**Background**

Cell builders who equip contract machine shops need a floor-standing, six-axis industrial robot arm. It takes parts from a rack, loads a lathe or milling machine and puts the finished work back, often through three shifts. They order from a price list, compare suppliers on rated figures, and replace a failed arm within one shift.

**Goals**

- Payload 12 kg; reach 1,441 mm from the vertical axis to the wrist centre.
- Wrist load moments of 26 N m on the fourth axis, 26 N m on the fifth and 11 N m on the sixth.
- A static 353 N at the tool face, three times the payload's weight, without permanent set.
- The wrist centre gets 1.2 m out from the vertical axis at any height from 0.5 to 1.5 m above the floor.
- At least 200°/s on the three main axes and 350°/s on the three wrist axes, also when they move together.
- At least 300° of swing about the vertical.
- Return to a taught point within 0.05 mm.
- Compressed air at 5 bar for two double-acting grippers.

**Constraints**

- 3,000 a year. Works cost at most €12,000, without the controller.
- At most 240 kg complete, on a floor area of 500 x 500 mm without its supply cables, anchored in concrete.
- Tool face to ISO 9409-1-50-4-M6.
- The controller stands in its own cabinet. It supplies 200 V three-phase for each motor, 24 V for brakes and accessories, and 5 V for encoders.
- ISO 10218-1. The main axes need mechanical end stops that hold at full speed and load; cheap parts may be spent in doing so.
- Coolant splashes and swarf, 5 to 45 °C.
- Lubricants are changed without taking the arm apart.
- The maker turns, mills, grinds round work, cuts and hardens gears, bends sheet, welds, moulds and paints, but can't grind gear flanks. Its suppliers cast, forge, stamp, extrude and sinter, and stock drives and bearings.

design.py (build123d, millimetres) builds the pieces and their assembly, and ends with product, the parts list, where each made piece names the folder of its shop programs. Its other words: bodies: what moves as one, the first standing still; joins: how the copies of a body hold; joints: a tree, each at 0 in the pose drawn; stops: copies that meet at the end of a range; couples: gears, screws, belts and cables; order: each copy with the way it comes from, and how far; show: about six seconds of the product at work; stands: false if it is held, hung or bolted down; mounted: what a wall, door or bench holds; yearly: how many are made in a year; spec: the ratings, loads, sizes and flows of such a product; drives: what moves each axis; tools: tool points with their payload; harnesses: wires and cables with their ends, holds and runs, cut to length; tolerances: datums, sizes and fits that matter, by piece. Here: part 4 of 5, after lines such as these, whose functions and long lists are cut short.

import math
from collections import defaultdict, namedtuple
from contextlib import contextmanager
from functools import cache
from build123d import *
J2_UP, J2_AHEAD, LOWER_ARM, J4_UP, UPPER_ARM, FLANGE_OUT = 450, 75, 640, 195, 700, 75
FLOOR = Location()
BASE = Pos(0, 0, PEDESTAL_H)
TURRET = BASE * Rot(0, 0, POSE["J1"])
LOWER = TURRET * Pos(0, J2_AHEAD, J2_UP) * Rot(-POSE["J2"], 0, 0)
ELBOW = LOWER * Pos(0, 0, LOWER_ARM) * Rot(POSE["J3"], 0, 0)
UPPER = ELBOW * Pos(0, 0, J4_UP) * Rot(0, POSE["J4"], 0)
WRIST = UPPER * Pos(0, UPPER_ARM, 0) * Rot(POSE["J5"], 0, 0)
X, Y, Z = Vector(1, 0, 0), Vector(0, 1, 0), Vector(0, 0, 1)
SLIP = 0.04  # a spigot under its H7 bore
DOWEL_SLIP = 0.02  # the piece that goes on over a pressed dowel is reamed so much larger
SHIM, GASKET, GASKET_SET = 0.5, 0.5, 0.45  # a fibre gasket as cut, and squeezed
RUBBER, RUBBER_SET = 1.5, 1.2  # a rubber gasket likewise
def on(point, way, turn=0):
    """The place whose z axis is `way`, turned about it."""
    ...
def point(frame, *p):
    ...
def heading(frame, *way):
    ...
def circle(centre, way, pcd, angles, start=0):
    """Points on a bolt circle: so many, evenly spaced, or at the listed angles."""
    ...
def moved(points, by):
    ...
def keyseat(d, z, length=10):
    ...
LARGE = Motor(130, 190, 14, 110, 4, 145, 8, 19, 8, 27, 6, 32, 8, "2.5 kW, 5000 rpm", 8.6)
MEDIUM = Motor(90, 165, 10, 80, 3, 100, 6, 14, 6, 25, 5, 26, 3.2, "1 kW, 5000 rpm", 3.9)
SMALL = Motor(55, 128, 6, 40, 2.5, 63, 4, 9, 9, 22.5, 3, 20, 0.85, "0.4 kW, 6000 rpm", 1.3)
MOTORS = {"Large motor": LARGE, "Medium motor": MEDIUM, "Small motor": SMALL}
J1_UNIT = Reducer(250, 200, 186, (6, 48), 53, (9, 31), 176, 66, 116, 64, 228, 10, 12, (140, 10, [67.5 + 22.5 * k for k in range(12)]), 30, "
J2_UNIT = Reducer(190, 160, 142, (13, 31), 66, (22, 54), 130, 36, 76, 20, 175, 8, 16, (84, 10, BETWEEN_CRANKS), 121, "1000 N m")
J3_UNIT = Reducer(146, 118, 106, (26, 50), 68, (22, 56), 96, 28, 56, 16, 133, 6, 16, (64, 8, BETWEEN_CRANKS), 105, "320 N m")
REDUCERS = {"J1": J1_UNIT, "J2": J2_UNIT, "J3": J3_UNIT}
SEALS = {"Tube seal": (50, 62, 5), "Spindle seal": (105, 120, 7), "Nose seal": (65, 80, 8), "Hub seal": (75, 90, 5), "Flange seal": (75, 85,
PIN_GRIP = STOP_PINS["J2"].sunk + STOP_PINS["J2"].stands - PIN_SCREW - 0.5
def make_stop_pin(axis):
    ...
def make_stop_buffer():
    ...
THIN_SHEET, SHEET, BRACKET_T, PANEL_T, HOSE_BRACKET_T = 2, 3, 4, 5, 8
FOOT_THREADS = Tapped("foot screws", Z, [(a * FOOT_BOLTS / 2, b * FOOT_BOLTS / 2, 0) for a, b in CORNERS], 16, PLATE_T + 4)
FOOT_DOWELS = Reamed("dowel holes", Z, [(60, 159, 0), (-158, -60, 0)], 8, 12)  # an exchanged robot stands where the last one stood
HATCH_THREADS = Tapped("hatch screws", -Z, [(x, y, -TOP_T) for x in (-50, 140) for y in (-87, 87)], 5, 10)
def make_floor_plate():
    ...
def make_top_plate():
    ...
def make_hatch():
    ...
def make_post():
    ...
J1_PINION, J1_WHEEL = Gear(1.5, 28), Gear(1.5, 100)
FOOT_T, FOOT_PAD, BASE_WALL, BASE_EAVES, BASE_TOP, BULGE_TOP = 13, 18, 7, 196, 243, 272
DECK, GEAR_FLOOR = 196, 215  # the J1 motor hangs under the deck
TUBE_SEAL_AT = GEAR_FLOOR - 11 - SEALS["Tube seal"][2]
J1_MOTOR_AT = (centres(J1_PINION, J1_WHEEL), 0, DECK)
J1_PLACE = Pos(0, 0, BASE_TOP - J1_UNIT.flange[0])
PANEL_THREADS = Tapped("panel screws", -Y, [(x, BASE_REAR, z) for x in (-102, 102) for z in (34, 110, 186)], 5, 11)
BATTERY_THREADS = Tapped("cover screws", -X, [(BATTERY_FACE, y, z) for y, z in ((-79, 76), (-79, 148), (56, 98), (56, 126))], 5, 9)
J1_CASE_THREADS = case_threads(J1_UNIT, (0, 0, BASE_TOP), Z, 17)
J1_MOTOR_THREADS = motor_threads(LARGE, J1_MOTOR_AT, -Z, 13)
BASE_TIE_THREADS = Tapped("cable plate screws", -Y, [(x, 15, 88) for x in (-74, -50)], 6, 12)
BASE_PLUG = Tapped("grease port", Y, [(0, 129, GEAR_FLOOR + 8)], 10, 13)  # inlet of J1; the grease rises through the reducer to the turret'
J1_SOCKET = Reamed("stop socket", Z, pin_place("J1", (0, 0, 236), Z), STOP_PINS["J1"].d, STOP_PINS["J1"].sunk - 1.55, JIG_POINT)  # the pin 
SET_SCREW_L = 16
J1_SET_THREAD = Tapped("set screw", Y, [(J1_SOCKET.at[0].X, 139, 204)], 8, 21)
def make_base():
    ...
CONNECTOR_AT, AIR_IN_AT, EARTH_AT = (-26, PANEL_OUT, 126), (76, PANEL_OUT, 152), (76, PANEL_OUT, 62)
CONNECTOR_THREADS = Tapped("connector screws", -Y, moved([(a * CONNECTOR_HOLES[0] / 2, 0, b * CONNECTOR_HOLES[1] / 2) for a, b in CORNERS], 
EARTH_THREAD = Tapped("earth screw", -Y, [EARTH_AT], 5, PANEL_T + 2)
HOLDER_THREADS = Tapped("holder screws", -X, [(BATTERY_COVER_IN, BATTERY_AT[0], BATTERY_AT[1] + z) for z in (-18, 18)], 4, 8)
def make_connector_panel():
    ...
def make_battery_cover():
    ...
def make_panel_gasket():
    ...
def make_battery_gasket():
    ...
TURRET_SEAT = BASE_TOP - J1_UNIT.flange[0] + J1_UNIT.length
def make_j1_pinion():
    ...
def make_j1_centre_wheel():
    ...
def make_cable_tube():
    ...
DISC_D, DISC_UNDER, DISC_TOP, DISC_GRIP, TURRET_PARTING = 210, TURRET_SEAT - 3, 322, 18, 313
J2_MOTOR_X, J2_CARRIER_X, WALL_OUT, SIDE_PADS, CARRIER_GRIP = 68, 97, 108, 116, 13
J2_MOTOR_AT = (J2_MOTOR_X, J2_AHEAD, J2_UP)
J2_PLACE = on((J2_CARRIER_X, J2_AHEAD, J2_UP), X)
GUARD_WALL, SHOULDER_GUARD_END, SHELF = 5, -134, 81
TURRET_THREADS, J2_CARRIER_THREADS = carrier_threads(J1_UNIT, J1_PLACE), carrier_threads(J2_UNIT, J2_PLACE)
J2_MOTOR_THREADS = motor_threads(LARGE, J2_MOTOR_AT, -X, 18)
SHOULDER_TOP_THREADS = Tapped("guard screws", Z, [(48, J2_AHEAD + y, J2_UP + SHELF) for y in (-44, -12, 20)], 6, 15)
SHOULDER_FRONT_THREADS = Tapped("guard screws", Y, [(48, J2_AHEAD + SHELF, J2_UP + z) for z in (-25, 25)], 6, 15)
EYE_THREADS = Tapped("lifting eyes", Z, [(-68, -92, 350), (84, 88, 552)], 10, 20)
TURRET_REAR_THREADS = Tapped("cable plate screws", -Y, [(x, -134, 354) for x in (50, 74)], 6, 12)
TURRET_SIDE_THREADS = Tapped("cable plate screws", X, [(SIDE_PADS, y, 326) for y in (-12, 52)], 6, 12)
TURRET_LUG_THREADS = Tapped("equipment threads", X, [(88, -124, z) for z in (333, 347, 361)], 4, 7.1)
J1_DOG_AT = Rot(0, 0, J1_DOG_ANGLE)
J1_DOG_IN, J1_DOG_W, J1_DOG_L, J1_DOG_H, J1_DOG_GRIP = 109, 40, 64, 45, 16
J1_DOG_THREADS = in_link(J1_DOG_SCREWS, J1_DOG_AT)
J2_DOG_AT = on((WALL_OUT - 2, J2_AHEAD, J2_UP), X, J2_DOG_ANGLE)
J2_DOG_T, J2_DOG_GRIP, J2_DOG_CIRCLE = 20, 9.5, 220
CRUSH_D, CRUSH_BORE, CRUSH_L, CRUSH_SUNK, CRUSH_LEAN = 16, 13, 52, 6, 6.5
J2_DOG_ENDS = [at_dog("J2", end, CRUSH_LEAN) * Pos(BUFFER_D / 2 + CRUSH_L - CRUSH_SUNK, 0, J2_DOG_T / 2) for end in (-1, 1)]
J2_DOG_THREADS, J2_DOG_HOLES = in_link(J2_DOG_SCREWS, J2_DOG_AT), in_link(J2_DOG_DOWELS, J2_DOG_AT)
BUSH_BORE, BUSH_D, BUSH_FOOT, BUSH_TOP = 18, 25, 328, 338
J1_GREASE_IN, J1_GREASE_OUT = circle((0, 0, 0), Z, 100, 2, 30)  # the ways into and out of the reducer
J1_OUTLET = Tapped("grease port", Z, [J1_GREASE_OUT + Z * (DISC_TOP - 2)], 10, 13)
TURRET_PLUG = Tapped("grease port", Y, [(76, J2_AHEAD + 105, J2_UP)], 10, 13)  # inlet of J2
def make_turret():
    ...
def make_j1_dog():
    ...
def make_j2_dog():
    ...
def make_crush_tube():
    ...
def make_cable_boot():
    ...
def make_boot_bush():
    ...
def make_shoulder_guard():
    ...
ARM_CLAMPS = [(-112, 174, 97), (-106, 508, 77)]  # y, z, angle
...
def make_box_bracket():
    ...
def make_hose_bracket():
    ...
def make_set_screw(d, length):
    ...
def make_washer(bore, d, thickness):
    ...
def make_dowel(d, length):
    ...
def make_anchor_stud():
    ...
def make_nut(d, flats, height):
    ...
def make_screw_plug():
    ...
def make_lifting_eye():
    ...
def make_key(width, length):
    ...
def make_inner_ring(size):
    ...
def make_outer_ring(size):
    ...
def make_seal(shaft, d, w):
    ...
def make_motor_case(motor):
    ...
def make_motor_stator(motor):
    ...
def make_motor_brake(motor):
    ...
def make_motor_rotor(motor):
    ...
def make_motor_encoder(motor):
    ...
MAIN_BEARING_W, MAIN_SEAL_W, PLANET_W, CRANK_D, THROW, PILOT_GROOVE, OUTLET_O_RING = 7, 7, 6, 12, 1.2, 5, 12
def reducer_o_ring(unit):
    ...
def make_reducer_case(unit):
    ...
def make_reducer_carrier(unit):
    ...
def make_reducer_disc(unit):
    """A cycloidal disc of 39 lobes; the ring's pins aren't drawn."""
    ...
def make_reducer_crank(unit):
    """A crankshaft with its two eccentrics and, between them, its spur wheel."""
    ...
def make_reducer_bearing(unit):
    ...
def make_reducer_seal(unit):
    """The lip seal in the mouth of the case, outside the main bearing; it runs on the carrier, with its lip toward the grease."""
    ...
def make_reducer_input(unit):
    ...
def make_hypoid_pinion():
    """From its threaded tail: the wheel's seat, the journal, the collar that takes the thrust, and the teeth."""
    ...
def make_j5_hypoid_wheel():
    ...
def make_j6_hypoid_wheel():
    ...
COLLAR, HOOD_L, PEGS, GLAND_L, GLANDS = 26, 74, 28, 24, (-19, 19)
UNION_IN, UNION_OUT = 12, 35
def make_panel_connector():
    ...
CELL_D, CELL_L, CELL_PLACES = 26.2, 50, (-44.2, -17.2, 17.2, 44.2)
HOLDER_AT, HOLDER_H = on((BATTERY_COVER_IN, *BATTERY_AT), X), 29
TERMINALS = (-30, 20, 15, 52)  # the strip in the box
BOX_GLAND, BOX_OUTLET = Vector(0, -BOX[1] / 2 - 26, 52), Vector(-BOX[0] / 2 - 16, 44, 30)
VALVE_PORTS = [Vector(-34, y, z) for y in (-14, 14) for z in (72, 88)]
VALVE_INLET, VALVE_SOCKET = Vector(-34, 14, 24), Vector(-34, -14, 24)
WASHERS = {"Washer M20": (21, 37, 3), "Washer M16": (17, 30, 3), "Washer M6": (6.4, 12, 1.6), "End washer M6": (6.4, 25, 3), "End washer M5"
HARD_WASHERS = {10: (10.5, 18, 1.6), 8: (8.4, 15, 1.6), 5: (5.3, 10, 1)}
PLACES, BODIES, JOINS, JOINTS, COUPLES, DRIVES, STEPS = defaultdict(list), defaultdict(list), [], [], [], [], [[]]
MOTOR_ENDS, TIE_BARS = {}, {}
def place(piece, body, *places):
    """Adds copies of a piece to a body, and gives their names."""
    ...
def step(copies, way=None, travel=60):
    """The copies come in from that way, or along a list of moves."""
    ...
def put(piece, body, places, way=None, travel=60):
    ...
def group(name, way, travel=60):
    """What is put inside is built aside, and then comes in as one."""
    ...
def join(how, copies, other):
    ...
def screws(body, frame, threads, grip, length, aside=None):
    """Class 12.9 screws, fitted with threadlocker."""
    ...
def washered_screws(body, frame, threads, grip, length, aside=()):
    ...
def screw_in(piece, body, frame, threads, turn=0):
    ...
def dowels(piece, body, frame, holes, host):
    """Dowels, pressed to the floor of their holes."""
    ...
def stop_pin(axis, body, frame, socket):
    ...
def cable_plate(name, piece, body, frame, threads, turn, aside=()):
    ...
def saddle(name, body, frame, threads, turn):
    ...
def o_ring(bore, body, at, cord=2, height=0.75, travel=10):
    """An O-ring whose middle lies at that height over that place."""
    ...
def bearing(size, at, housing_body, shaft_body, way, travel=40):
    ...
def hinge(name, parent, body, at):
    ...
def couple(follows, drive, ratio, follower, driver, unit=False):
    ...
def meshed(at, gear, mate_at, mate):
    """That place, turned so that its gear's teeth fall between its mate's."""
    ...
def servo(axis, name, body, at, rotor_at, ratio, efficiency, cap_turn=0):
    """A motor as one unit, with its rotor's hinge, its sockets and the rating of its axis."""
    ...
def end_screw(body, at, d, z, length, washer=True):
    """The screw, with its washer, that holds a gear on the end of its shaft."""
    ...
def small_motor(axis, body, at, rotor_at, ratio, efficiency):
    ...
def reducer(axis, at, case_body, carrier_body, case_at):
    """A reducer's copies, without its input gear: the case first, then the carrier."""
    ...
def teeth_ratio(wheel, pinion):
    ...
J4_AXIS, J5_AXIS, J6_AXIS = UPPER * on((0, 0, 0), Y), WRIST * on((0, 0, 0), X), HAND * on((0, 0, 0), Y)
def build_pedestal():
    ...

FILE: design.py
def build_base():
    motor_at = BASE * on(J1_MOTOR_AT, Z, -90)
    rotor_at = meshed(motor_at, J1_PINION, BASE, J1_WHEEL)
    dowels("Dowel 8x24", "base", BASE, FOOT_DOWELS, "Top plate-1")
    with group("base", Z, 60):
        base = put("Base", "base", BASE)
        join("press", put("Tube seal", "base", BASE * Pos(0, 0, TUBE_SEAL_AT), Z, 90), base)
        o_ring(LARGE.pilot + 3, "base", motor_at * Rot(180, 0, 0))
        with group("J1 motor", -Z, 240):
            servo("J1", "Large motor", "base", motor_at, rotor_at, J1_UNIT.ratio * teeth_ratio(J1_WHEEL, J1_PINION), 0.8, cap_turn=-90)
            pinion = put("J1 pinion", "J1 rotor", rotor_at, Z, 30)
            end_screw("J1 rotor", rotor_at, LARGE.end_screw, LARGE.tip + 1, 16)
        screws("base", BASE, J1_MOTOR_THREADS, LARGE.flange, 25)
        cable_plate("base", "Small cable plate", "base", BASE, BASE_TIE_THREADS, 180, [Z * -200])
    put("Washer M16", "base", [BASE * Pos(p) for p in moved(FOOT_THREADS.at, Z * FOOT_PAD)], Z, 10)
    screws("base", BASE, FOOT_THREADS, FOOT_PAD + 3, 40)
    o_ring(reducer_o_ring(J1_UNIT), "base", BASE * Pos(0, 0, BASE_TOP))
    with group("J1 reducer", Z, 80):
        parts = reducer("J1", TURRET * J1_PLACE, "base", "turret", BASE * J1_PLACE)
        sleeve = place("J1 reducer input gear", "J1 sleeve", BASE * J1_PLACE)
        step(parts + sleeve)
        # The tube is pressed in first, with the carrier's bare back on a ring anvil. Its head then covers the sleeve's end,
        # so wheel and bearing are warmed to 100 C and slide onto their seat without a press.
        join("press", put("Cable tube", "turret", TURRET, Z, 100), parts[1:])
        wheel = put("J1 centre wheel", "J1 sleeve", BASE, -Z, 40)
        inner = bearing("Sleeve", BASE * Pos(0, 0, GEAR_FLOOR - 10), "base", "J1 sleeve", -Z)[1]
    join("press", inner + wheel, sleeve)
    screws("base", BASE, J1_CASE_THREADS, J1_UNIT.flange[1] - J1_UNIT.flange[0] - 17, 40)
    stop_pin("J1", "base", BASE, J1_SOCKET)
    x, _, z = J1_SET_THREAD.at[0]
    put("Set screw", "base", BASE * on((x, J1_SOCKET.at[0].Y + (J1_SOCKET.d - SLIP) / 2 + SET_SCREW_L, z), Y), Y, 25)
    hinge("J1 sleeve", "base", "J1 sleeve", BASE * Pos(0, 0, GEAR_FLOOR))
    couple("J1 sleeve", "J1", -J1_UNIT.ratio, sleeve, parts[1:], unit=True)
    couple("J1 rotor", "J1 sleeve", -teeth_ratio(J1_WHEEL, J1_PINION), pinion, wheel)
    o_ring(OUTLET_O_RING, "turret", TURRET * Pos(J1_GREASE_OUT + Z * TURRET_SEAT), height=-0.75)
    with group("turret", Z, 60):
        put("Turret", "turret", TURRET)
        with group("boot", -Z, 60):
            boot = put("Cable boot", "turret", TURRET)
            join("press", put("Boot bush", "turret", TURRET, -Z, 50), boot)
        join("press", boot, ["Turret-1"])
        put("J1 dog", "turret", TURRET * J1_DOG_AT, -Z, 40)
        screws("turret", TURRET, J1_DOG_THREADS, J1_DOG_GRIP, 40)
        dowels("Dowel 12x40", "turret", TURRET, J2_DOG_HOLES, "Turret-1")
        with group("J2 dog", heading(TURRET, X), 30):
            dog = put("J2 dog", "turret", TURRET * J2_DOG_AT)
            for at in (TURRET * J2_DOG_AT * end * on((CRUSH_SUNK, 0, 0), -X) for end in J2_DOG_ENDS):
                join("press", put("Crush tube", "turret", at, heading(at, Z), 15), dog)
        screws("turret", TURRET, J2_DOG_THREADS, J2_DOG_GRIP, 30)
    washered_screws("turret", TURRET, TURRET_THREADS, DISC_GRIP, 35, [Z * 55, heading(TURRET, -X) * 220])


def direct_drive(axis, name, body, at, unit_at, case, sense):
    """A motor whose shaft carries a reducer's input gear."""
    motor, unit = MOTORS[name], REDUCERS[axis]
    o_ring(motor.pilot + 3, body, at * Rot(180, 0, 0))
    with group(f"{axis} motor", heading(at, -Z), 120):
        servo(axis, name, body, at, at, unit.ratio, 0.8)
        gear = put(f"{axis} reducer input gear", f"{axis} rotor", unit_at, heading(at, Z), 30)
        end_screw(f"{axis} rotor", at, motor.end_screw, motor.tip + 14, 5 * motor.end_screw, washer=False)
        STEPS[-1][-1]["travel"] = 100
    couple(f"{axis} rotor", axis, sense * unit.ratio, gear, case, unit=True)


def arm_reducer(axis, at, carrier_body, case_at):
    """A reducer goes into the lower arm with an O-ring round its pilot."""
    unit = REDUCERS[axis]
    with group(f"{axis} reducer", heading(at, -Z)):
        parts = step(reducer(axis, at, "lower arm", carrier_body, case_at))
        join("press", o_ring(unit.pilot - 4, "lower arm", case_at, height=unit.flange[1] + PILOT_GROOVE, travel=40), parts)  # stretched into its groove
    return parts


def build_lower_arm():
    left = heading(TURRET, -X)
    o_ring(reducer_o_ring(J2_UNIT), "turret", TURRET * J2_PLACE)
    with group("lower arm", -left, 60):
        put("Lower arm", "lower arm", LOWER)
        shoulder = arm_reducer("J2", TURRET * J2_PLACE, "turret", LOWER * on((J2_CARRIER_X, 0, 0), X))
        screws("lower arm", LOWER, J2_CASE_THREADS, J2_UNIT.flange[1] - J2_UNIT.flange[0], 35)
        elbow = arm_reducer("J3", ELBOW * J3_PLACE, "elbow", LOWER * Pos(0, 0, LOWER_ARM) * J3_PLACE)
        screws("lower arm", LOWER, J3_CASE_THREADS, J3_UNIT.flange[1] - J3_UNIT.flange[0], 40)
        stop_pin("J2", "lower arm", LOWER, J2_SOCKET)
        screws("lower arm", LOWER, J2_PIN_THREAD, PIN_GRIP, 50)
        put("J3 dog", "lower arm", LOWER * J3_DOG_AT, left, 60)
        screws("lower arm", LOWER, J3_DOG_THREADS, J3_DOG_T, 40)
    washered_screws("turret", TURRET, J2_CARRIER_THREADS, CARRIER_GRIP, 30)
    direct_drive("J2", "Large motor", "turret", TURRET * on(J2_MOTOR_AT, X, 180), TURRET * J2_PLACE * Rot(0, 0, 180), shoulder, 1)
    screws("turret", TURRET, J2_MOTOR_THREADS, LARGE.flange, 30)
    return elbow


def build_elbow(reducer_parts):
    ahead, axis = heading(ELBOW, Y), ELBOW * on(J4_AT, Y)
    second_at = meshed(ELBOW * on(SECOND_SHAFT, Y), J4_PINION, J4_AXIS, J4_GEAR)
    first_at = meshed(ELBOW * on(FIRST_SHAFT, Y), MOTOR_PINION, second_at, J4_WHEEL)
    motor_at = ELBOW * on(J4_MOTOR_AT, Y, -J4_MOTOR_TURN)
    stages, shafts, wheels = (("J4 second shaft", second_at, SECOND_FACE), ("J4 first shaft", first_at, FIRST_FACE)), {}, {}
    o_ring(reducer_o_ring(J3_UNIT), "elbow", ELBOW * J3_PLACE * Pos(0, 0, 1.5) * Rot(180, 0, 0))
    with group("J4 gearbox", heading(ELBOW, -X), 40):
        casing = put("Elbow casing", "elbow", ELBOW)
        join("press", put("Spindle seal", "elbow", axis * Pos(0, 0, CASING_FRONT) * Rot(180, 0, 0), ahead), casing)
        front = bearing("Spindle", axis * Pos(0, 0, J4_SPAN[1]), "elbow", "upper arm", -ahead, 120)
        put("J4 spacer", "elbow", axis, -ahead, 110)
        put("J4 sleeve", "upper arm", J4_AXIS, -ahead, 110)
        rear = bearing("Spindle", axis * Pos(0, 0, CASING_FLOOR), "elbow", "upper arm", -ahead, 80)
        put("J4 clamp ring", "elbow", ELBOW, -ahead, 70)
        screws("elbow", ELBOW, J4_CLAMP_THREADS, SHEET, 10)
        join("press", front[1] + rear[1], put("J4 spindle", "upper arm", J4_AXIS, ahead, 150))
        inside = {body: bearing("6000", at * Pos(0, 0, CASING_FLOOR), "elbow", body, -ahead, 80) for body, at, _ in stages}
        with group("scissor gear", -ahead, 80):
            gear = put("J4 output gear", "upper arm", J4_AXIS)
            put("Scissor spring", "upper arm", [J4_AXIS * Rot(0, 0, a) * on((SPRING_CIRCLE / 2, -SCISSOR_SPRING.fitted / 2, J4_GEAR_FACE[0]), Y) for a in SPRING_ANGLES], -ahead, 20)
            put("J4 scissor ring", "upper arm", J4_AXIS, -ahead, 20)
            put("Scissor keeper", "upper arm", J4_AXIS, -ahead, 20)
        screws("upper arm", J4_AXIS, J4_GEAR_THREADS, J4_GEAR_GRIP, 45)
        for body, at, face in stages:
            with group(body, -ahead, 80):
                shafts[body] = put(body, body, at)
                put("Key 4x10", body, at * Pos(6 - keyseat(12, 0).depth, 0, face[0] - WHEEL_W / 2), heading(at, X), 10)
                wheels[body] = put("J4 wheel", body, at * Pos(0, 0, face[0] - WHEEL_W), -ahead, 40)
        for body, at, face in stages:
            inner = bearing("6000", at * Pos(0, 0, CASING_REAR - 8), "elbow", body, -ahead, 10)[1]
            join("press", inside[body][0], casing)
            join("press", wheels[body] + inner, shafts[body])
            hinge(body, "elbow", body, at * Pos(0, 0, face[0]))
        join("press", put("Dowel 5x16", "elbow", [ELBOW * on(p, -Y) for p in moved(COVER_DOWELS.at, Y * 8.5)], -ahead, 12), casing)
        over_neck = [ahead * -16, heading(ELBOW, Z) * 40, ahead * -60]
        put("Cover gasket", "elbow", ELBOW, over_neck)
        with group("gear cover", over_neck):
            cover = put("Gear cover", "elbow", ELBOW)
            join("press", put("Nose seal", "elbow", axis * Pos(0, 0, COVER_OUT + 3), ahead, 15), cover)
        screws("elbow", ELBOW, COVER_THREADS, COVER_T, 20)
        put("Guide ring", "elbow", ELBOW, -ahead, 15)
        screws("elbow", ELBOW, GUIDE_THREADS, SHEET, 8)
        stop_pin("J3", "elbow", ELBOW, J3_SOCKET)
        screws("elbow", ELBOW, J3_PIN_THREAD, J3_PIN_GRIP, 16)
    washered_screws("elbow", ELBOW, J3_CARRIER_THREADS, CARRIER_GRIP, 30)
    direct_drive("J3", "Medium motor", "elbow", ELBOW * on((J3_MOTOR_X, 0, 0), X), ELBOW * J3_PLACE, reducer_parts[1:], 1)
    screws("elbow", ELBOW, J3_MOTOR_THREADS, MEDIUM.flange, 25)
    stage = teeth_ratio(J4_WHEEL, MOTOR_PINION)
    pinion = small_motor("J4", "elbow", motor_at, meshed(motor_at, MOTOR_PINION, first_at, J4_WHEEL), stage ** 2 * teeth_ratio(J4_GEAR, J4_PINION), 0.9)
    screws("elbow", ELBOW, J4_MOTOR_THREADS, SMALL.flange, 12)
    couple("J4 second shaft", "J4", -teeth_ratio(J4_GEAR, J4_PINION), shafts["J4 second shaft"], gear)
    couple("J4 first shaft", "J4 second shaft", -stage, shafts["J4 first shaft"], wheels["J4 second shaft"])
    couple("J4 rotor", "J4 first shaft", -stage, pinion, wheels["J4 first shaft"])


def build_wrist_head(pinion_at):
    """The housing with the J6 flange, and the hub with the bevel pinion."""
    out, ahead, fixed = heading(WRIST, X), heading(WRIST, Y), WRIST * on((0, 0, 0), Y)
    housing = put("Wrist housing", "wrist", WRIST)
    join("press", put("Sleeve seal", "wrist", fixed * Pos(0, 0, SEAL_FLOOR), ahead), housing)
    o_ring(HUB_O_RING, "wrist", J5_AXIS * Pos(0, 0, HUB_FACE))
    with group("hub", out, 30):
        hub = put("J5 hub", "wrist", J5_AXIS)
        with group("cross shaft", -out):
            pinion = put("Bevel pinion", "J6 cross shaft", pinion_at)
            put("Shim ring", "J6 cross shaft", pinion_at * Pos(0, 0, HUB_RECESS - SHIM), out)
            inside = bearing("Cross shaft", J5_AXIS * Pos(0, 0, HUB_RECESS), "wrist", "J6 cross shaft", out, 50)
            put("Cross shaft sleeve", "J6 cross shaft", pinion_at, out)
        outside = bearing("Cross shaft", J5_AXIS * Pos(0, 0, CROSS_SPAN[1]), "wrist", "J6 cross shaft", out, 25)
    join("press", inside[0] + outside[0], hub)
    join("press", inside[1] + outside[1], pinion)
    screws("wrist", WRIST, HUB_THREADS, HUB_GRIP, 10)
    o_ring(HOLDER_O_RING, "wrist", fixed * Pos(0, 0, HOUSING_FRONT), HOLDER_CORD, -HOLDER_REBATE / 2)
    with group("flange", ahead, 50):
        flange = put("Tool flange", "flange", J6_AXIS)
        with group("seal holder", -ahead, 20):
            holder = put("Seal holder", "wrist", fixed)
            join("press", put("Flange seal", "wrist", fixed * Pos(0, 0, 66) * Rot(180, 0, 0), ahead, 10), holder)
        join("press", bearing("Wrist", fixed * Pos(0, 0, J6_BEARING), "wrist", "flange", -ahead, 15)[1], flange)
        gear = put("Bevel gear", "flange", J6_AXIS, -ahead, 15)
        screws("flange", J6_AXIS, BEVEL_THREADS, FLANGE_GRIP, 25)
    screws("wrist", WRIST, HOUSING_THREADS, 4.5, 10)
    hinge("J6 cross shaft", "wrist", "J6 cross shaft", J5_AXIS * Pos(0, 0, J5_BEARING))
    couple("J6 cross shaft", "J6", -teeth_ratio(BEVEL_GEAR, BEVEL_PINION), pinion, gear)
    return hub

def build_upper_arm():
    ahead, out = heading(UPPER, Y), heading(UPPER, X)
    centre, cross_at = UPPER * on((0, UPPER_ARM, 0), X), J5_AXIS * Rot(0, 0, 180 / BEVEL_PINION.teeth)
    shaft_at, spur = {j: UPPER * on(p, Y) for j, p in HYPOID_AT.items()}, teeth_ratio(WRIST_WHEEL, MOTOR_PINION)
    pinions, hypoids = {}, {}
    dowels("Dowel 5x16", "upper arm", J4_AXIS, SPINDLE_DOWEL, "J4 spindle-1")
    arm = put("Upper arm", "upper arm", UPPER, ahead, 20)
    screws("upper arm", UPPER, ARM_THREADS, ARM_GRIP, 20)
    join("press", put("Dowel 4x24", "upper arm", [UPPER * on(p, Y) for p in moved(WRIST_DOWELS.at, Y * -8)], ahead, 12), arm)
    with group("motor plate", ahead, 150):
        put("Motor plate", "upper arm", UPPER)
        for j, last in (("J5", 1), ("J6", teeth_ratio(BEVEL_GEAR, BEVEL_PINION))):
            at = UPPER * on(WRIST_MOTOR_AT[j], Y)
            pinions[j] = small_motor(j, "upper arm", at, meshed(at, MOTOR_PINION, shaft_at[j], WRIST_WHEEL), spur * HYPOID_RATIO[j] * last, 0.7)
            screws("upper arm", UPPER, WRIST_MOTOR_THREADS[j], SMALL.flange, 12)
    with group("wrist unit", ahead, 40):
        beam = put("Wrist beam", "upper arm", UPPER)
        join("press", put("Hub seal", "upper arm", centre * Pos(0, 0, J5_FACE), -out, 10), beam)
        inner = bearing("Wrist", centre * Pos(0, 0, J5_BEARING), "upper arm", "wrist", out)[1]
        put("J5 clamp ring", "upper arm", centre, out, 40)
        screws("upper arm", UPPER, J5_CLAMP_THREADS, J5_CLAMP_T, 12)
        with group("wrist head", -out, 50):
            join("press", inner, build_wrist_head(cross_at))
        put("J5 wheel shim", "wrist", J5_AXIS, out, 40)
        wheel = put("J5 hypoid wheel", "wrist", J5_AXIS, out, 40)
        screws("wrist", J5_AXIS, HYPOID_THREADS, 4, 10)
        for j, at in shaft_at.items():
            put("Pinion shim", "upper arm", at * Pos(0, 0, HYPOID_SEAT), -ahead, 80)
            with group(f"{j} pinion", -ahead, 110):
                hypoids[j] = put(f"{j} hypoid pinion", f"{j} pinion", at)
                front = bearing("Pinion", at * Pos(0, 0, PINION_SPAN[1]), "upper arm", f"{j} pinion", -ahead, 70)
                put("Pinion sleeve", f"{j} pinion", at, -ahead, 70)
                put("Pinion spacer", "upper arm", at, -ahead, 70)
                rear = bearing("Pinion", at * Pos(0, 0, PINION_REAR), "upper arm", f"{j} pinion", -ahead, 45)
                put("Key 3x10", f"{j} pinion", at * Pos(Vector(PINION_KEYSEAT.at[0]) - X * PINION_KEYSEAT.depth), heading(at, X), 5)
            join("press", front[1] + rear[1], hypoids[j])
            hinge(f"{j} pinion", "upper arm", f"{j} pinion", at * Pos(0, 0, PINION_REAR))
        put("Pinion shim", "upper arm", [at * Pos(0, 0, SPUR_FLOOR) for at in shaft_at.values()], -ahead, 30)
        put("Bearing retainer", "upper arm", [UPPER * at for at in RETAINER_AT], -ahead, 30)
        screws("upper arm", UPPER, RETAINER_THREADS, RETAINER_T, 16)
        couple("J5 pinion", "J5", HYPOID_RATIO["J5"], hypoids["J5"], wheel, unit=True)
        put("Shim ring", "J6 cross shaft", cross_at * Pos(0, 0, HUB_END), out, 20)
        for at in (cross_at, cross_at * Rot(0, 0, 180)):
            put("Key 5x10", "J6 cross shaft", at * Pos(Vector(J6_KEYSEAT.at[0]) - X * J6_KEYSEAT.depth), heading(at, X), 5)
        cross_wheel = put("J6 hypoid wheel", "J6 cross shaft", cross_at, out, 20)
        couple("J6 pinion", "J6 cross shaft", HYPOID_RATIO["J6"], hypoids["J6"], cross_wheel, unit=True)
        end_screw("J6 cross shaft", cross_at, J6_END_THREAD.d, J6_WHEEL_SEAT, 16)
        for j, at in shaft_at.items():
            spur_wheel = put("Wrist wheel", f"{j} pinion", at * Pos(0, 0, WRIST_WHEEL_AT), -ahead, 30)
            put("Pinion nut", f"{j} pinion", at * Pos(0, 0, WRIST_WHEEL_AT + NUT_ROOM) * Rot(180, 0, 0), -ahead, 10)
            couple(f"{j} rotor", f"{j} pinion", -spur, pinions[j], spur_wheel)
        put("Lid gasket", "upper arm", UPPER, out, 20)
        put("Wrist lid", "upper arm", UPPER, out, 20)
        screws("upper arm", UPPER, WRIST_LID_THREADS, SHEET + GASKET_SET, 10)
        put("Beam O-ring", "upper arm", UPPER * on(BEAM_GROOVE.at[0], Y) * Pos(0, 0, BEAM_GROOVE.depth / 2), -ahead, 10)
    washered_screws("upper arm", UPPER, WRIST_THREADS, MOTOR_PLATE_T + BEAM_FLANGE, 30, [out * 90])
    DRIVES[-1]["with"] = "J5"


def build_fittings():
    up = heading(ELBOW, Z)
    for at, turn in zip(EYE_THREADS.at, (65, 35)):  # the robot is lifted folded, with the two slings led up on either side of the arm
        screw_in("Lifting eye", "turret", TURRET, EYE_THREADS._replace(at=[at]), turn)
    for body, frame, plugs in (("base", BASE, [BASE_PLUG]), ("turret", TURRET, [J1_OUTLET, TURRET_PLUG]), ("lower arm", LOWER, ARM_PLUGS),
                               ("elbow", ELBOW, [ELBOW_PLUG, COVER_PLUGS]), ("upper arm", UPPER, [UPPER_ARM_PLUG, WRIST_PLUG]), ("wrist", WRIST, [HOUSING_PLUG])):
        for plug in plugs:
            screw_in("Screw plug", body, frame, plug)
    screws("lower arm", LOWER, ARM_EARTH, 0, 8)
    cable_plate("turret rear", "Small cable plate", "turret", TURRET, TURRET_REAR_THREADS, 0)
    cable_plate("turret side", "Short cable plate", "turret", TURRET, TURRET_SIDE_THREADS, 180)
    for k, name in enumerate(("arm low", "arm high")):
        cable_plate(name, "Cable plate", "lower arm", LOWER, ARM_CLAMP_THREADS._replace(at=ARM_CLAMP_THREADS.at[2 * k:2 * k + 2]), ARM_CLAMPS[k][2])
    cable_plate("elbow", "Small cable plate", "elbow", ELBOW, ELBOW_SIDE_THREADS, 210)
    saddle("lug", "turret", TURRET, TURRET_LUG_THREADS._replace(at=TURRET_LUG_THREADS.at[1:2]), 210)
    saddle("neck", "elbow", ELBOW, NECK_SADDLE, -90)
    saddle("cover", "elbow", ELBOW, COVER_SADDLE, 0)
    with group("equipment", up, 30):
        put("Box bracket", "elbow", ELBOW)
        put("Junction box", "elbow", ELBOW * Pos(BOX_AT), up, 20)
        put("Valve block", "elbow", ELBOW * Pos(VALVE_AT), up, 20)
        screws("elbow", ELBOW, BOX_THREADS._replace(at=BOX_THREADS.at + VALVE_THREADS.at), BRACKET_T, 12)
    screws("elbow", ELBOW, BOX_BRACKET_THREADS, BRACKET_T, 12)
    put("Hose bracket", "elbow", ELBOW, heading(ELBOW, -Y), 15)
    screws("elbow", ELBOW, HOSE_BRACKET_THREADS, HOSE_BRACKET_T, 16)


def build_covers():
    connector_at, holder_at = BASE * on(CONNECTOR_AT, -Y), BASE * HOLDER_AT
    put("Panel gasket", "base", BASE, -Y, 20)
    with group("panel", -Y, 60):
        put("Connector panel", "base", BASE)
        step(place("Panel connector", "base", connector_at) + place("Connector hood", "base", connector_at), -Y, 20)
        screws("base", BASE, CONNECTOR_THREADS, 5, 10)
        put("Air union", "base", BASE * on(AIR_IN_AT, -Y), -Y, 20)
        put("Union nut", "base", BASE * on(Vector(AIR_IN_AT) + Y * PANEL_T, Y), Y, 20)
        screws("base", BASE, EARTH_THREAD, 0, 8)
    screws("base", BASE, PANEL_THREADS, RUBBER_SET + PANEL_T, 16)
    put("Hatch", "base", BASE, -Z, 30)
    screws("base", BASE, HATCH_THREADS, THIN_SHEET, 10)
    put("Battery gasket", "base", BASE, -X, 20)
    with group("batteries", -X, 60):
        put("Battery holder", "base", holder_at)
        put("Cell", "base", [holder_at * on((x, (-1) ** k * CELL_L / 2, CELL_D / 2), Y * -(-1) ** k) for k, x in enumerate(CELL_PLACES)], -X, 35)
        put("Battery cover", "base", BASE, -X, 20)
        screws("base", BASE, HOLDER_THREADS, SHEET, 10)
    screws("base", BASE, BATTERY_THREADS, RUBBER_SET + SHEET, 12)
    for piece, body, frame, rows in (("Shoulder guard", "turret", TURRET, (SHOULDER_TOP_THREADS, SHOULDER_FRONT_THREADS)),
                                     ("Elbow guard", "elbow", ELBOW, (ELBOW_TOP_THREADS, ELBOW_REAR_THREADS))):
        put(piece, body, frame, heading(frame, -X), 220)
        for threads in rows:
            put("Washer M6", body, [frame * on(p, threads.way) for p in moved(threads.at, threads.way * GUARD_WALL)], heading(frame, threads.way), 10)
            screws(body, frame, threads, GUARD_WALL + WASHERS["Washer M6"][2], 16)
    put("Upper arm cover", "upper arm", UPPER * LID, heading(UPPER * LID, Z), 40)
    screws("upper arm", UPPER * LID, LID_THREADS, LID_GRIP, 10)
    dowels("Dowel 4x10", "flange", J6_AXIS, FLANGE_DOWEL, "Tool flange-1")
    put("Tool adapter", "flange", J6_AXIS, heading(J6_AXIS, Z), 15)
    screws("flange", J6_AXIS, ADAPTER_THREADS, ADAPTER_GRIP, 16)
    dowels("Dowel 4x10", "flange", J6_AXIS, NECK_DOWEL, "Tool adapter-1")
    put("Tool plate", "flange", J6_AXIS, heading(J6_AXIS, Z), 15)
    screws("flange", J6_AXIS, TOOL_THREADS, TOOL_GRIP, 16)


build_pedestal()
build_base()
build_elbow(build_lower_arm())
build_upper_arm()
build_fittings()
build_covers()


# ---------------------------------------------------------------- wiring
# The controller stands in a cabinet of its own, with the breaker and the fuses of every rail; everything comes through the connector on the base.
#   Earth: a 6 mm2 lead to the panel, a core to each motor and so to the casting that carries it, and a core to the lower arm.
#   200 V three-phase, from its six-axis amplifier: U, V, W and earth to each motor; 9 A (J1, J2), 4.5 A (J3), 2.4 A (J4 to J6), 2.5 times that for seconds.
#     The contacts bear those peaks: 40 A in the base and 28 A at the motor (J1, J2), 16 A and 14 A (J3), 16 A (J4 to J6). All motor plugs are sealed and screwed on.
#   24 V, from its brake outputs: a pair to each brake, 0.9, 0.6 and 0.3 A. The stop buttons and the fence open both rails, and the brakes close.
#   5 V, 0.3 A each, and a screened serial pair, from its axis card to each encoder.
#   6 V, under 1 mA, from the four cells in the base, through the fuse in their case: keeps the encoders' counts while the cabinet is off or unplugged.
#     Both of its poles are spliced in the base to all six encoders.
#   24 V, 0.1 A, from two robot outputs: along the arm harness and through the junction box to the valves. Air, 5 bar: from the union on the base to the valve block.

MOTOR_WIRING = {  # power plug, encoder plug, phase wire, amps in a phase, amps in the brake
    LARGE: ("M23 6", "M8 6", 14, 9, 0.9), MEDIUM: ("M17 6", "M8 6", 18, 4.5, 0.6), SMALL: ("M12 power 6", "M8 6", 20, 2.4, 0.3)}
# The leading, shell-bonded earth contact stands third in an M23 insert (1, 2, earth, 4, 5, 6), and follows the five numbered ones in the M17 and M12 inserts.
EARTH_THIRD, EARTH_LAST = ("U", "V", "PE", "BK+", "BK-", "W"), ("U", "V", "W", "BK+", "BK-", "PE")
AXIS_MOTORS = {"J1": LARGE, "J2": LARGE, "J3": MEDIUM, "J4": SMALL, "J5": SMALL, "J6": SMALL}
INSERTS = {"heavy": (26, 40), "light": (0, 16), "signals": (-26, 4)}  # in the base's connector: place along it, amps of a contact
EAR = 16  # from the middle of a cable plate's bar to its tie
ANGLED_PLUGS = {"J1": (BASE, -X, Y - X), "J2": (TURRET, -Z, X), "J3": (ELBOW, -X, X)}  # the ways that the power and encoder leads leave


def end(copy, by, frame, at, out, **more):
    return {"on": copy, "by": by, "at": point(frame, at), "out": heading(frame, out), **more}


def open_end(body, frame, at, out):
    return {"by": "open", "body": body, "at": point(frame, at), "out": heading(frame, out)}


def fork(frame, at, along):
    return {"at": point(frame, at), "along": heading(frame, along)}


def tie(copy, frame, at, along):
    return {"tie": copy, **fork(frame, at, along)}


def on_bar(name, off, along=0):
    copy, bar = TIE_BARS[name]
    return tie(copy, bar, (along, 0, off), X)


def on_bracket(name, off):
    x, z, angle = BRACKET_TIES[name]
    return tie("Hose bracket-1", ELBOW * on((x, COVER_OUT + off, z), -Y, angle), (0, 0, 0), X)


def led(frame, *points):
    return [point(frame, p) for p in points]


def run(*via, cover="sleeve"):
    return {"via": list(via), "cover": cover}


def strand(gauge, colour):
    return f"AWG{gauge} PTFE flex 600 V {colour}"


def arm_harness():
    """From the base's connector through J1, along the lower arm and through J4 to every motor.

    It is made of fine-stranded single wires and thin screened pairs, all insulated for the motors' voltage. Where J1 and J4 twist them,
    they lie greased in a loose cover between two ties; no lead branches off within that length.
    """
    ends = {**{name: end("Connector hood-1", "heavy-duty", BASE, Vector(CONNECTOR_AT) + (x, 14, 0), Y, drawn="Panel connector-1", amps=amps, fitted_in_place=True,
                         keyed="modules locked in one coded frame")
               for name, (x, amps) in INSERTS.items()},
            "cells": end("Battery holder-1", "JST XH 2", BASE * HOLDER_AT, (0, 0, HOLDER_H), Z),
            "arm earth": end("Lower arm-1", "ring M6", LOWER, ARM_EARTH.at[0], -Y, row=heading(LOWER, X)),
            "backup": {"by": "splice", **fork(BASE, (-114, 46, 52), Y)}, "ground": {"by": "splice", **fork(BASE, (-102, 52, 52), Y)},
            "air joint": {"by": "splice", "body": "elbow", **fork(ELBOW, (-45, 140, -35), (-1, 0.2, -0.3))},
            "air in": end("Air union-1", "fitting", BASE, Vector(AIR_IN_AT) + Y * UNION_IN, Y),
            "air out": end("Valve block-1", "fitting", ELBOW, VALVE_AT + VALVE_INLET, -X),
            "box": end("Junction box-1", "ferrule", ELBOW, BOX_AT + (0, TERMINALS[2], BOX_GLAND.Z), -Y, row=heading(ELBOW, X), pitch=5)}
    contacts = {name: (str(k) for k in range(1, 43)) for name in INSERTS}

    def contact(insert):
        return f"{insert}.{next(contacts[insert])}"

    wires = [["+6V", "cells.1", "backup.1", strand(24, "red"), 0.01], ["0V", "cells.2", "ground.1", strand(24, "black"), 0.01], ["0V", contact("signals"), "ground.1", strand(20, "black"), 1.8]]
    cables = []
    for axis, motor in AXIS_MOTORS.items():
        *plugs, size, amps, brake = MOTOR_WIRING[motor]
        for k, kind in enumerate(("power", "encoder")):
            ends[f"{axis} {kind}"] = MOTOR_ENDS[axis][k] | {"by": plugs[k], "keyed": f"marker sleeve {axis} and the length of its lead"}
            if axis in ANGLED_PLUGS:
                ends[f"{axis} {kind}"]["exit"] = heading(ANGLED_PLUGS[axis][0], ANGLED_PLUGS[axis][k + 1])
        phases = "heavy" if motor is LARGE else "light"
        leads = [("U", phases, strand(size, "red"), amps), ("V", phases, strand(size, "white"), amps), ("W", phases, strand(size, "black"), amps), ("PE", phases, strand(size, "green-yellow"), 0),
                 ("BK+", "signals", strand(22, "orange"), brake), ("BK-", "signals", strand(22, "blue"), brake)]
        pins = EARTH_THIRD if motor is LARGE else EARTH_LAST
        wires += [[net if net == "PE" else f"{axis} {net}", contact(insert), f"{axis} power.{pins.index(net) + 1}", wire, load] for net, insert, wire, load in leads]
        wires += [["+5V", contact("signals"), f"{axis} encoder.1", strand(24, "brown"), 0.3], ["0V", "ground.1", f"{axis} encoder.2", strand(24, "black"), 0.3],
                  ["+6V", "backup.1", f"{axis} encoder.5", strand(24, "red"), 0.001]]
        cores = [(f"{axis} RQ+", "3", "white", 0.02), (f"{axis} RQ-", "4", "green", 0.02), ("SCREEN", "6", "grey", 0)]
        cables.append({"kind": "2x0.14 screened torsion robot cable", "d": 2.8, "from": "signals", "to": f"{axis} encoder",
                       "cores": [[net, next(contacts["signals"]), *rest] for net, *rest in cores]})
    ends["J1 power"]["fitted_in_place"] = True  # its shell goes on once the harness is through the boot
    wires.append(["PE", contact("light"), "arm earth.1", strand(18, "green-yellow"), 0])
    cores = [("+24V", "brown"), ("0V", "blue"), ("RO1", "black"), ("RO2", "white")]
    cables += [{"kind": "4x0.14 torsion robot cable", "d": 3.4, "from": "signals", "to": "box", "cores": [[net, next(contacts["signals"]), str(k + 1), colour, 0.1] for k, (net, colour) in enumerate(cores)]},
               {"kind": "black PU hose 6x4", "d": 6, "from": "air in", "to": "air joint"}, {"kind": "blue PU hose 6x4", "d": 6, "from": "air joint", "to": "air out"}]
    holds = {"panel": fork(BASE, (-26, -82, 100), (0, 1, -1)), "base": on_bar("base", 11, EAR),
             "shoulder": on_bar("turret rear", -14, -EAR), "lug": on_bar("lug", 9), "turret side": on_bar("turret side", 10, -EAR),
             "arm low": on_bar("arm low", 10, EAR), "arm high": on_bar("arm high", 10, -EAR), "elbow": on_bar("elbow", 10, -EAR),
             "neck": on_bar("neck", 10), "cover": on_bar("cover", 7.5), "bulkhead": tie("Upper arm-1", UPPER, (BEAM_IN + BULKHEAD_T + 6, BULKHEAD_TIE, 0), Y),
             "J4 motor": tie("Small motor case-1", ELBOW, circle(J4_MOTOR_AT - Y * 85, -Y, SMALL.frame + 10, [J4_MOTOR_TURN - 90])[0], Y),
             "lead": on_bracket("lead", 3.5), "air": on_bracket("air", 3.5),
             "gland": {"by": "Junction box-1", **fork(ELBOW, BOX_AT + BOX_GLAND + Y * 8, Y)}}
    runs = [
        *([name, 85, "panel"] for name in INSERTS), run("panel", 195, *led(BASE, (-55, -62, 62), (-100, -52, 45), (-114, -22, 44)), "base"),
        run("panel", 170, *led(BASE, (0, -62, 88), (22, -90, 120)), "J1 power"), run("panel", 135, *led(BASE, (-12, -45, 55), (5, -35, 30)), "J1 encoder"),
        ["air in", 165, *led(BASE, (50, -105, 122), (5, -110, 108)), "panel"],
        ["cells", 150, *led(BASE, (-78, -22, 98), (-92, -32, 72), (-108, -12, 58)), "base"], ["backup", 70, "base"], ["ground", 70, "base"],
        run("base", 515, *led(BASE, (-24, 0, 66), (0, 0, 125), (0, 0, 200), (0, 0, 290)), *led(TURRET, (0, 0, BUSH_TOP - 5), (-2, -16, 378), (-2, -62, 398), (10, -110, 398)), "shoulder"),
        run("shoulder", 150, *led(TURRET, (18, -100, 375), (26, -55, 385)), "J2 power"), run("shoulder", 260, *led(TURRET, (0, -108, 378), (-35, -55, 368), (-55, -5, 378)), "J2 encoder"),
        run("shoulder", 86, "lug"), run("lug", 175, *led(TURRET, (116, -88, 332), (118, -50, 308)), "turret side"),
        run("turret side", 530, *led(TURRET, (150, 110, 298), (180, 155, 325), (208, 130, 385), (213, 45, 435), (213, -55, 475)), "arm low"),
        run("arm low", 115, "arm earth"), run("arm low", 322, *led(LOWER, (207, -160, 340)), "arm high"),
        run("arm high", 510, *led(LOWER, (210, -110, 600), (210, -25, 630), (204, 55, 600), (182, 80, 545), (148, 60, 508), (114, 42, 524)), "elbow"),
        run("elbow", 200, *led(ELBOW, (95, 218, 42), (62, 238, 38), (34, 210, 26)), "neck"),
        run("neck", 145, *led(ELBOW, (-30, 128, 5)), "J3 power"), run("neck", 190, *led(ELBOW, (-30, 80, 45)), "J3 encoder"),
        ["neck", 125, *led(ELBOW, (5, 122, 0)), "air joint"],
        ["air joint", 460, *led(ELBOW, (-136, 150, -48), (-249, 150, -46), (-190, 150, 10), (-125, 125, 60)), "air"],
        run("air", 285, *led(ELBOW, (-135, 135, 180), (-149, 160, 230), (-135, 190, 300)), "air out"),
        run("neck", 110, *led(ELBOW, (34, 110, 35)), "cover"),
        run("cover", 150, *led(ELBOW, (20, 85, 135), (-25, 65, 158)), "J4 motor"),
        run("J4 motor", 190, *led(ELBOW, (-36, -70, 172), (-58, -104, 164)), "J4 power"), run("J4 motor", 205, *led(ELBOW, (-20, -50, 178), (-40, -98, 154)), "J4 encoder"),
        run("cover", 480, *led(ELBOW, (34, 62, 128), (16, 26, 160), (0, 55, J4_UP - 9), (0, 100, J4_UP - 8), (0, 260, J4_UP)), "bulkhead", cover="braid"),
        *(run("bulkhead", length, f"{axis} {kind}") for axis in ("J5", "J6") for kind, length in (("power", 80), ("encoder", 75))),
        run("neck", 300, *led(ELBOW, (5, 126, 5), (-60, 122, 25), (-120, 118, 22), (-158, 114, 35)), "lead"),
        run("lead", 490, *led(ELBOW, (-140, 110, 160), (-90, 55, 190), (-27, 5, 185), (10, -10, 225), (20, -28, 320)), "gland"), ["gland", 90, "box"]]
    return {"name": "Arm", "after": "Hose bracket-1", "ends": ends, "holds": holds, "runs": runs, "wires": wires, "cables": cables}


def tool_tubes():
    """Four air tubes from the valves through the hollow J4; they hang from the arm until the user's gripper is fitted."""
    ends = {f"port {k + 1}": end("Valve block-1", "fitting", ELBOW, VALVE_AT + p, -X) for k, p in enumerate(VALVE_PORTS)}
    runs = [[name, 380 + 8 * k, *led(ELBOW, Vector(-165, 170, 330) + (p - VALVE_PORTS[0]) * 0.6, (-214 - 3 * k, 130, 224), (-225, 100, 150)), "bracket"] for k, (name, p) in enumerate(zip(ends, VALVE_PORTS))]
    cables = [{"kind": f"{colour} PU hose 6x4", "d": 6, "from": name, "to": "tool"} for name, colour in zip(ends, ("white", "blue") * 2)]
    runs.append(run("bracket", 690, *led(ELBOW, (-115, 60, 128), (-50, 18, 140), (10, 5, 168), (30, 45, 198), (10, 100, 205), (-5, 270, 200)), "mouth",
                    670, *led(TURRET, (-24, 256, 890), (-32, 260, 706), (-34, 260, 510)), "cuff"))
    runs.append(["cuff", 112, "tool"])
    holds = {"bracket": on_bracket("tubes", -HOSE_BRACKET_T - 8), "mouth": tie("Upper arm-1", UPPER, (*MOUTH_TIE, -48), Y), "cuff": fork(TURRET, (-30, 260, 340), Z) | {"body": "upper arm"}}
    return {"name": "Tool tubes", "ends": ends | {"tool": open_end("upper arm", TURRET, (-22, 260, 230), Z)}, "holds": holds, "runs": runs, "cables": cables}


def valve_lead():
    cores = [["0V", "2", "3", "blue", 0.1], ["RO1", "3", "4", "black", 0.05], ["RO2", "4", "2", "white", 0.05]]
    return {"name": "Valve lead", "holds": {"gland": {"by": "Junction box-1", **fork(ELBOW, BOX_AT + BOX_OUTLET + X * 6, X)}},
            "runs": [["box", 80, "gland", 130, *led(ELBOW, (-140, 140, 325), (-145, 172, 322)), "valves"]],
            "ends": {"box": end("Junction box-1", "ferrule", ELBOW, BOX_AT + (TERMINALS[0], BOX_OUTLET.Y, BOX_OUTLET.Z), -X, row=heading(ELBOW, Z), pitch=5),
                     "valves": end("Valve block-1", "M8 4", ELBOW, VALVE_AT + VALVE_SOCKET, -X)},
            "cables": [{"kind": "3x0.25 grey cable", "d": 4, "from": "box", "to": "valves", "cores": cores}]}


def floor_cables():
    """The controller's two cables, the air supply and the earth lead, in one sleeve down to the floor duct."""
    glands = [Vector(CONNECTOR_AT) + Vector(x, -COLLAR - HOOD_L - GLAND_L) for x in GLANDS]
    ends = {"power": end("Connector hood-1", "mould", BASE, glands[0], -Y), "signal": end("Connector hood-1", "mould", BASE, glands[1], -Y),
            "air": end("Air union-1", "fitting", BASE, Vector(AIR_IN_AT) - Y * UNION_OUT, -Y),
            "earth": end("Connector panel-1", "ring M5", BASE, EARTH_AT, Z, row=-Y), "duct": open_end("base", FLOOR, (110, -385, 20), -X)}
    runs = [["power", 102, "sleeve"], ["signal", 101, "sleeve"], ["air", 230, *led(BASE, (62, -262, 130)), "sleeve"], ["earth", 265, *led(BASE, (70, -200, 95), (30, -300, 85)), "sleeve"],
            run("sleeve", 760, (-14, -408, 470), (-60, -385, 240), (-58, -375, 110), (0, -370, 24), "duct", cover="grey sleeve")]
    cables = [{"kind": "motor and brake cable", "d": 18, "from": "power", "to": "duct", "amps": 9}, {"kind": "encoder and signal cable", "d": 16, "from": "signal", "to": "duct", "amps": 2},
              {"kind": "blue PU hose 6x4", "d": 6, "from": "air", "to": "duct"}]
    return {"name": "Floor cables", "ends": ends, "holds": {"sleeve": fork(BASE, (-24, -380, 96), (0.05, -0.74, -0.67))}, "runs": runs, "cables": cables,
            "wires": [["PE", "earth.1", "duct.1", "6 mm2 green-yellow"]]}


HARNESSES = [arm_harness(), tool_tubes(), valve_lead(), floor_cables()]

# ---------------------------------------------------------------- close tolerances

DOWEL_ZONE = 0.03  # for the position of dowel holes and spigots that must enter together


def dowel_holes(holes, slip=False):
    """Those holes in the piece that holds the dowels, or in the one that slips over them."""
    return [{"at": Vector(p) + holes.way * (2 if slip else -2), "d": holes.d + (DOWEL_SLIP if slip else 0), "position": DOWEL_ZONE, "size": "H7"} for p in holes.at]


def register(d, z):
    """A round piece's spigot or pilot bore, at that height."""
    return [{"at": Z * z, "d": d, "position": DOWEL_ZONE}]


LOCATED = {"Elbow casing": dowel_holes(COVER_DOWELS), "Gear cover": dowel_holes(COVER_DOWELS, slip=True),
           "Tool flange": dowel_holes(FLANGE_DOWEL) + register(WRIST_PASSAGE, FLANGE_OUT - 1),
           "Tool adapter": dowel_holes(FLANGE_DOWEL, slip=True) + register(WRIST_PASSAGE - SLIP / 2, FLANGE_OUT - 1) + dowel_holes(NECK_DOWEL) + register(PLATE_SPIGOT, NECK_END - SPIGOT_L / 2),
           "Tool plate": dowel_holes(NECK_DOWEL, slip=True) + register(PLATE_SPIGOT - SLIP / 2, NECK_END - SPIGOT_L / 2)}


def copies(name, piece):
    return [at * piece for at in PLACES[name]]


if __name__ == "__main__":
    assembly = Compound(children=[
        *copies("Floor plate", make_floor_plate()),  # Floor plate
        *copies("Top plate", make_top_plate()),  # Top plate
        *copies("Post", make_post()),  # Post
        *copies("Hatch", make_hatch()),  # Hatch
        *copies("Base", make_base()),  # Base
        *copies("Turret", make_turret()),  # Turret
        *copies("Shoulder guard", make_shoulder_guard()),  # Shoulder guard
        *copies("Lower arm", make_lower_arm()),  # Lower arm
        *copies("Elbow casing", make_elbow_casing()),  # Elbow casing
        *copies("Elbow guard", make_elbow_guard()),  # Elbow guard
        *copies("Upper arm", make_upper_arm()),  # Upper arm
        *copies("Gear cover", make_gear_cover()),  # Gear cover
        *copies("Wrist beam", make_wrist_beam()),  # Wrist beam
        *copies("Wrist housing", make_wrist_housing()),  # Wrist housing
        *copies("Connector panel", make_connector_panel()),  # Connector panel
        *copies("Battery cover", make_battery_cover()),  # Battery cover
        *copies("Cable plate", make_cable_plate("Cable plate")),  # Cable plate
        *copies("Short cable plate", make_cable_plate("Short cable plate")),  # Short cable plate
        *copies("Small cable plate", make_cable_plate("Small cable plate")),  # Small cable plate

        *copies("Box bracket", make_box_bracket()),  # Box bracket
        *copies("J4 clamp ring", make_j4_clamp_ring()),  # J4 clamp ring
        *copies("J5 clamp ring", make_j5_clamp_ring()),  # J5 clamp ring
        *copies("Bearing retainer", make_bearing_retainer()),  # Bearing retainer
        *copies("Motor plate", make_motor_plate()),  # Motor plate
        *copies("Wrist lid", make_wrist_lid()),  # Wrist lid
        *copies("Hose bracket", make_hose_bracket()),  # Hose bracket
        *copies("Pinion shim", make_pinion_shim()),  # Pinion shim
        *copies("J5 wheel shim", make_j5_wheel_shim()),  # J5 wheel shim
        *copies("Scissor keeper", make_scissor_keeper()),  # Scissor keeper
        *copies("Cover gasket", make_cover_gasket()),  # Cover gasket
        *copies("Panel gasket", make_panel_gasket()),  # Panel gasket
        *copies("Lid gasket", make_lid_gasket()),  # Lid gasket
        *copies("Battery gasket", make_battery_gasket()),  # Battery gasket
        *copies("Seal holder", make_seal_holder()),  # Seal holder
        *copies("Tool adapter", make_tool_adapter()),  # Tool adapter
        *copies("Tool plate", make_tool_plate()),  # Tool plate
        *copies("J1 pinion", make_j1_pinion()),  # J1 pinion
        *copies("J1 centre wheel", make_j1_centre_wheel()),  # J1 centre wheel
        *copies("J4 output gear", make_j4_output_gear()),  # J4 output gear
        *copies("J4 scissor ring", make_j4_scissor_ring()),  # J4 scissor ring
        *copies("J4 first shaft", make_j4_first_shaft()),  # J4 first shaft
        *copies("J4 second shaft", make_j4_second_shaft()),  # J4 second shaft
        *copies("J4 wheel", make_j4_wheel()),  # J4 wheel
        *copies("Motor pinion", make_motor_pinion()),  # Motor pinion
        *copies("Wrist wheel", make_wrist_wheel()),  # Wrist wheel
        *copies("Bevel pinion", make_bevel_pinion()),  # Bevel pinion
        *copies("Bevel gear", make_bevel_gear()),  # Bevel gear
        *copies("J4 spindle", make_j4_spindle()),  # J4 spindle
        *copies("J5 hub", make_j5_hub()),  # J5 hub
        *copies("Tool flange", make_tool_flange()),  # Tool flange
        *copies("Cable tube", make_cable_tube()),  # Cable tube
        *copies("J4 spacer", make_j4_spacer()),  # J4 spacer
        *copies("Pinion spacer", make_pinion_spacer()),  # Pinion spacer
        *copies("Pinion sleeve", make_pinion_sleeve()),  # Pinion sleeve
        *copies("Cross shaft sleeve", make_cross_shaft_sleeve()),  # Cross shaft sleeve
        *copies("J4 sleeve", make_j4_sleeve()),  # J4 sleeve
        *copies("J1 stop pin", make_stop_pin("J1")),  # J1 stop pin
        *copies("J2 stop pin", make_stop_pin("J2")),  # J2 stop pin
        *copies("J3 stop pin", make_stop_pin("J3")),  # J3 stop pin
        *copies("J1 dog", make_j1_dog()),  # J1 dog
        *copies("J2 dog", make_j2_dog()),  # J2 dog
        *copies("J3 dog", make_j3_dog()),  # J3 dog
        *copies("Crush tube", make_crush_tube()),  # Crush tube
        *copies("Cable boot", make_cable_boot()),  # Cable boot
        *copies("Boot bush", make_boot_bush()),  # Boot bush
        *copies("Scissor spring", make_scissor_spring()),  # Scissor spring
        *copies("Guide ring", make_guide_ring()),  # Guide ring
        *copies("Stop buffer", make_stop_buffer()),  # Stop buffer
        *copies("Upper arm cover", make_upper_arm_cover()),  # Upper arm cover
        *copies("Large motor case", make_motor_case(LARGE)),  # Large motor case
        *copies("Large motor stator", make_motor_stator(LARGE)),  # Large motor stator
        *copies("Large motor rotor", make_motor_rotor(LARGE)),  # Large motor rotor
        *copies("Large motor brake", make_motor_brake(LARGE)),  # Large motor brake
        *copies("Large motor encoder", make_motor_encoder(LARGE)),  # Large motor encoder
        *copies("Medium motor case", make_motor_case(MEDIUM)),  # Medium motor case
        *copies("Medium motor stator", make_motor_stator(MEDIUM)),  # Medium motor stator
        *copies("Medium motor rotor", make_motor_rotor(MEDIUM)),  # Medium motor rotor
        *copies("Medium motor brake", make_motor_brake(MEDIUM)),  # Medium motor brake
        *copies("Medium motor encoder", make_motor_encoder(MEDIUM)),  # Medium motor encoder
        *copies("Small motor case", make_motor_case(SMALL)),  # Small motor case
        *copies("Small motor stator", make_motor_stator(SMALL)),  # Small motor stator
        *copies("Small motor rotor", make_motor_rotor(SMALL)),  # Small motor rotor
        *copies("Small motor brake", make_motor_brake(SMALL)),  # Small motor brake
        *copies("Small motor encoder", make_motor_encoder(SMALL)),  # Small motor encoder
        *copies("J1 reducer case", make_reducer_case(J1_UNIT)),  # J1 reducer case
        *copies("J1 reducer carrier", make_reducer_carrier(J1_UNIT)),  # J1 reducer carrier
        *copies("J1 reducer disc", make_reducer_disc(J1_UNIT)),  # J1 reducer disc
        *copies("J1 reducer crank", make_reducer_crank(J1_UNIT)),  # J1 reducer crank
        *copies("J1 reducer main bearing", make_reducer_bearing(J1_UNIT)),  # J1 reducer main bearing
        *copies("J1 reducer input gear", make_reducer_input(J1_UNIT)),  # J1 reducer input gear
        *copies("J1 reducer seal", make_reducer_seal(J1_UNIT)),  # J1 reducer seal
        *copies("J2 reducer case", make_reducer_case(J2_UNIT)),  # J2 reducer case
        *copies("J2 reducer carrier", make_reducer_carrier(J2_UNIT)),  # J2 reducer carrier
        *copies("J2 reducer disc", make_reducer_disc(J2_UNIT)),  # J2 reducer disc
        *copies("J2 reducer crank", make_reducer_crank(J2_UNIT)),  # J2 reducer crank
        *copies("J2 reducer main bearing", make_reducer_bearing(J2_UNIT)),  # J2 reducer main bearing
        *copies("J2 reducer input gear", make_reducer_input(J2_UNIT)),  # J2 reducer input gear
        *copies("J2 reducer seal", make_reducer_seal(J2_UNIT)),  # J2 reducer seal
        *copies("J3 reducer case", make_reducer_case(J3_UNIT)),  # J3 reducer case
        *copies("J3 reducer carrier", make_reducer_carrier(J3_UNIT)),  # J3 reducer carrier
        *copies("J3 reducer disc", make_reducer_disc(J3_UNIT)),  # J3 reducer disc
        *copies("J3 reducer crank", make_reducer_crank(J3_UNIT)),  # J3 reducer crank
        *copies("J3 reducer main bearing", make_reducer_bearing(J3_UNIT)),  # J3 reducer main bearing
        *copies("J3 reducer input gear", make_reducer_input(J3_UNIT)),  # J3 reducer input gear
        *copies("J3 reducer seal", make_reducer_seal(J3_UNIT)),  # J3 reducer seal
        *copies("6000 bearing inner ring", make_inner_ring("6000")),  # 6000 bearing inner ring
        *copies("6000 bearing outer ring", make_outer_ring("6000")),  # 6000 bearing outer ring
        *copies("Pinion bearing inner ring", make_inner_ring("Pinion")),  # Pinion bearing inner ring
        *copies("Pinion bearing outer ring", make_outer_ring("Pinion")),  # Pinion bearing outer ring
        *copies("Cross shaft bearing inner ring", make_inner_ring("Cross shaft")),  # Cross shaft bearing inner ring
        *copies("Cross shaft bearing outer ring", make_outer_ring("Cross shaft")),  # Cross shaft bearing outer ring
        *copies("Sleeve bearing inner ring", make_inner_ring("Sleeve")),  # Sleeve bearing inner ring
        *copies("Sleeve bearing outer ring", make_outer_ring("Sleeve")),  # Sleeve bearing outer ring
        *copies("Spindle bearing inner ring", make_inner_ring("Spindle")),  # Spindle bearing inner ring
        *copies("Spindle bearing outer ring", make_outer_ring("Spindle")),  # Spindle bearing outer ring
        *copies("Wrist bearing inner ring", make_inner_ring("Wrist")),  # Wrist bearing inner ring
        *copies("Wrist bearing outer ring", make_outer_ring("Wrist")),  # Wrist bearing outer ring
        *copies("Tube seal", make_seal(*SEALS["Tube seal"])),  # Tube seal
        *copies("Spindle seal", make_seal(*SEALS["Spindle seal"])),  # Spindle seal
        *copies("Nose seal", make_seal(*SEALS["Nose seal"])),  # Nose seal
        *copies("Hub seal", make_seal(*SEALS["Hub seal"])),  # Hub seal
        *copies("Flange seal", make_seal(*SEALS["Flange seal"])),  # Flange seal
        *copies("Sleeve seal", make_seal(*SEALS["Sleeve seal"])),  # Sleeve seal
        *copies("J5 hypoid pinion", make_hypoid_pinion()),  # J5 hypoid pinion
        *copies("J5 hypoid wheel", make_j5_hypoid_wheel()),  # J5 hypoid wheel
        *copies("J6 hypoid pinion", make_hypoid_pinion()),  # J6 hypoid pinion
        *copies("J6 hypoid wheel", make_j6_hypoid_wheel()),  # J6 hypoid wheel
        *copies("Washer M20", make_washer(*WASHERS["Washer M20"])),  # Washer M20
        *copies("Washer M16", make_washer(*WASHERS["Washer M16"])),  # Washer M16
        *copies("Washer M6", make_washer(*WASHERS["Washer M6"])),  # Washer M6
        *copies("End washer M6", make_washer(*WASHERS["End washer M6"])),  # End washer M6
        *copies("End washer M5", make_washer(*WASHERS["End washer M5"])),  # End washer M5
        *copies("End washer M3", make_washer(*WASHERS["End washer M3"])),  # End washer M3
        *copies("Hard washer M10", make_washer(*HARD_WASHERS[10])),  # Hard washer M10
        *copies("Hard washer M8", make_washer(*HARD_WASHERS[8])),  # Hard washer M8
        *copies("Hard washer M5", make_washer(*HARD_WASHERS[5])),  # Hard washer M5
        *copies("Anchor stud", make_anchor_stud()),  # Anchor stud
        *copies("Anchor nut", make_nut(20, 30, 18)),  # Anchor nut
        *copies("Dowel 5x16", make_dowel(5, 16)),  # Dowel 5x16
        *copies("Dowel 4x24", make_dowel(4, 24)),  # Dowel 4x24
        *copies("Dowel 4x10", make_dowel(4, 10)),  # Dowel 4x10
        *copies("Dowel 8x24", make_dowel(8, 24)),  # Dowel 8x24
        *copies("Dowel 12x40", make_dowel(12, 40)),  # Dowel 12x40
        *copies("Set screw", make_set_screw(J1_SET_THREAD.d, SET_SCREW_L)),  # Set screw
        *copies("Pinion nut", make_nut(8, 13, 4)),  # Pinion nut
        *copies("Shim ring", make_washer(15.05, 21, SHIM)),  # Shim ring
        *copies("Key 3x10", make_key(3, 10)),  # Key 3x10
        *copies("Key 4x10", make_key(4, 10)),  # Key 4x10
        *copies("Key 5x10", make_key(5, 10)),  # Key 5x10
        *copies("Screw plug", make_screw_plug()),  # Screw plug
        *copies("Lifting eye", make_lifting_eye()),  # Lifting eye
        *copies("Panel connector", make_panel_connector()),  # Panel connector
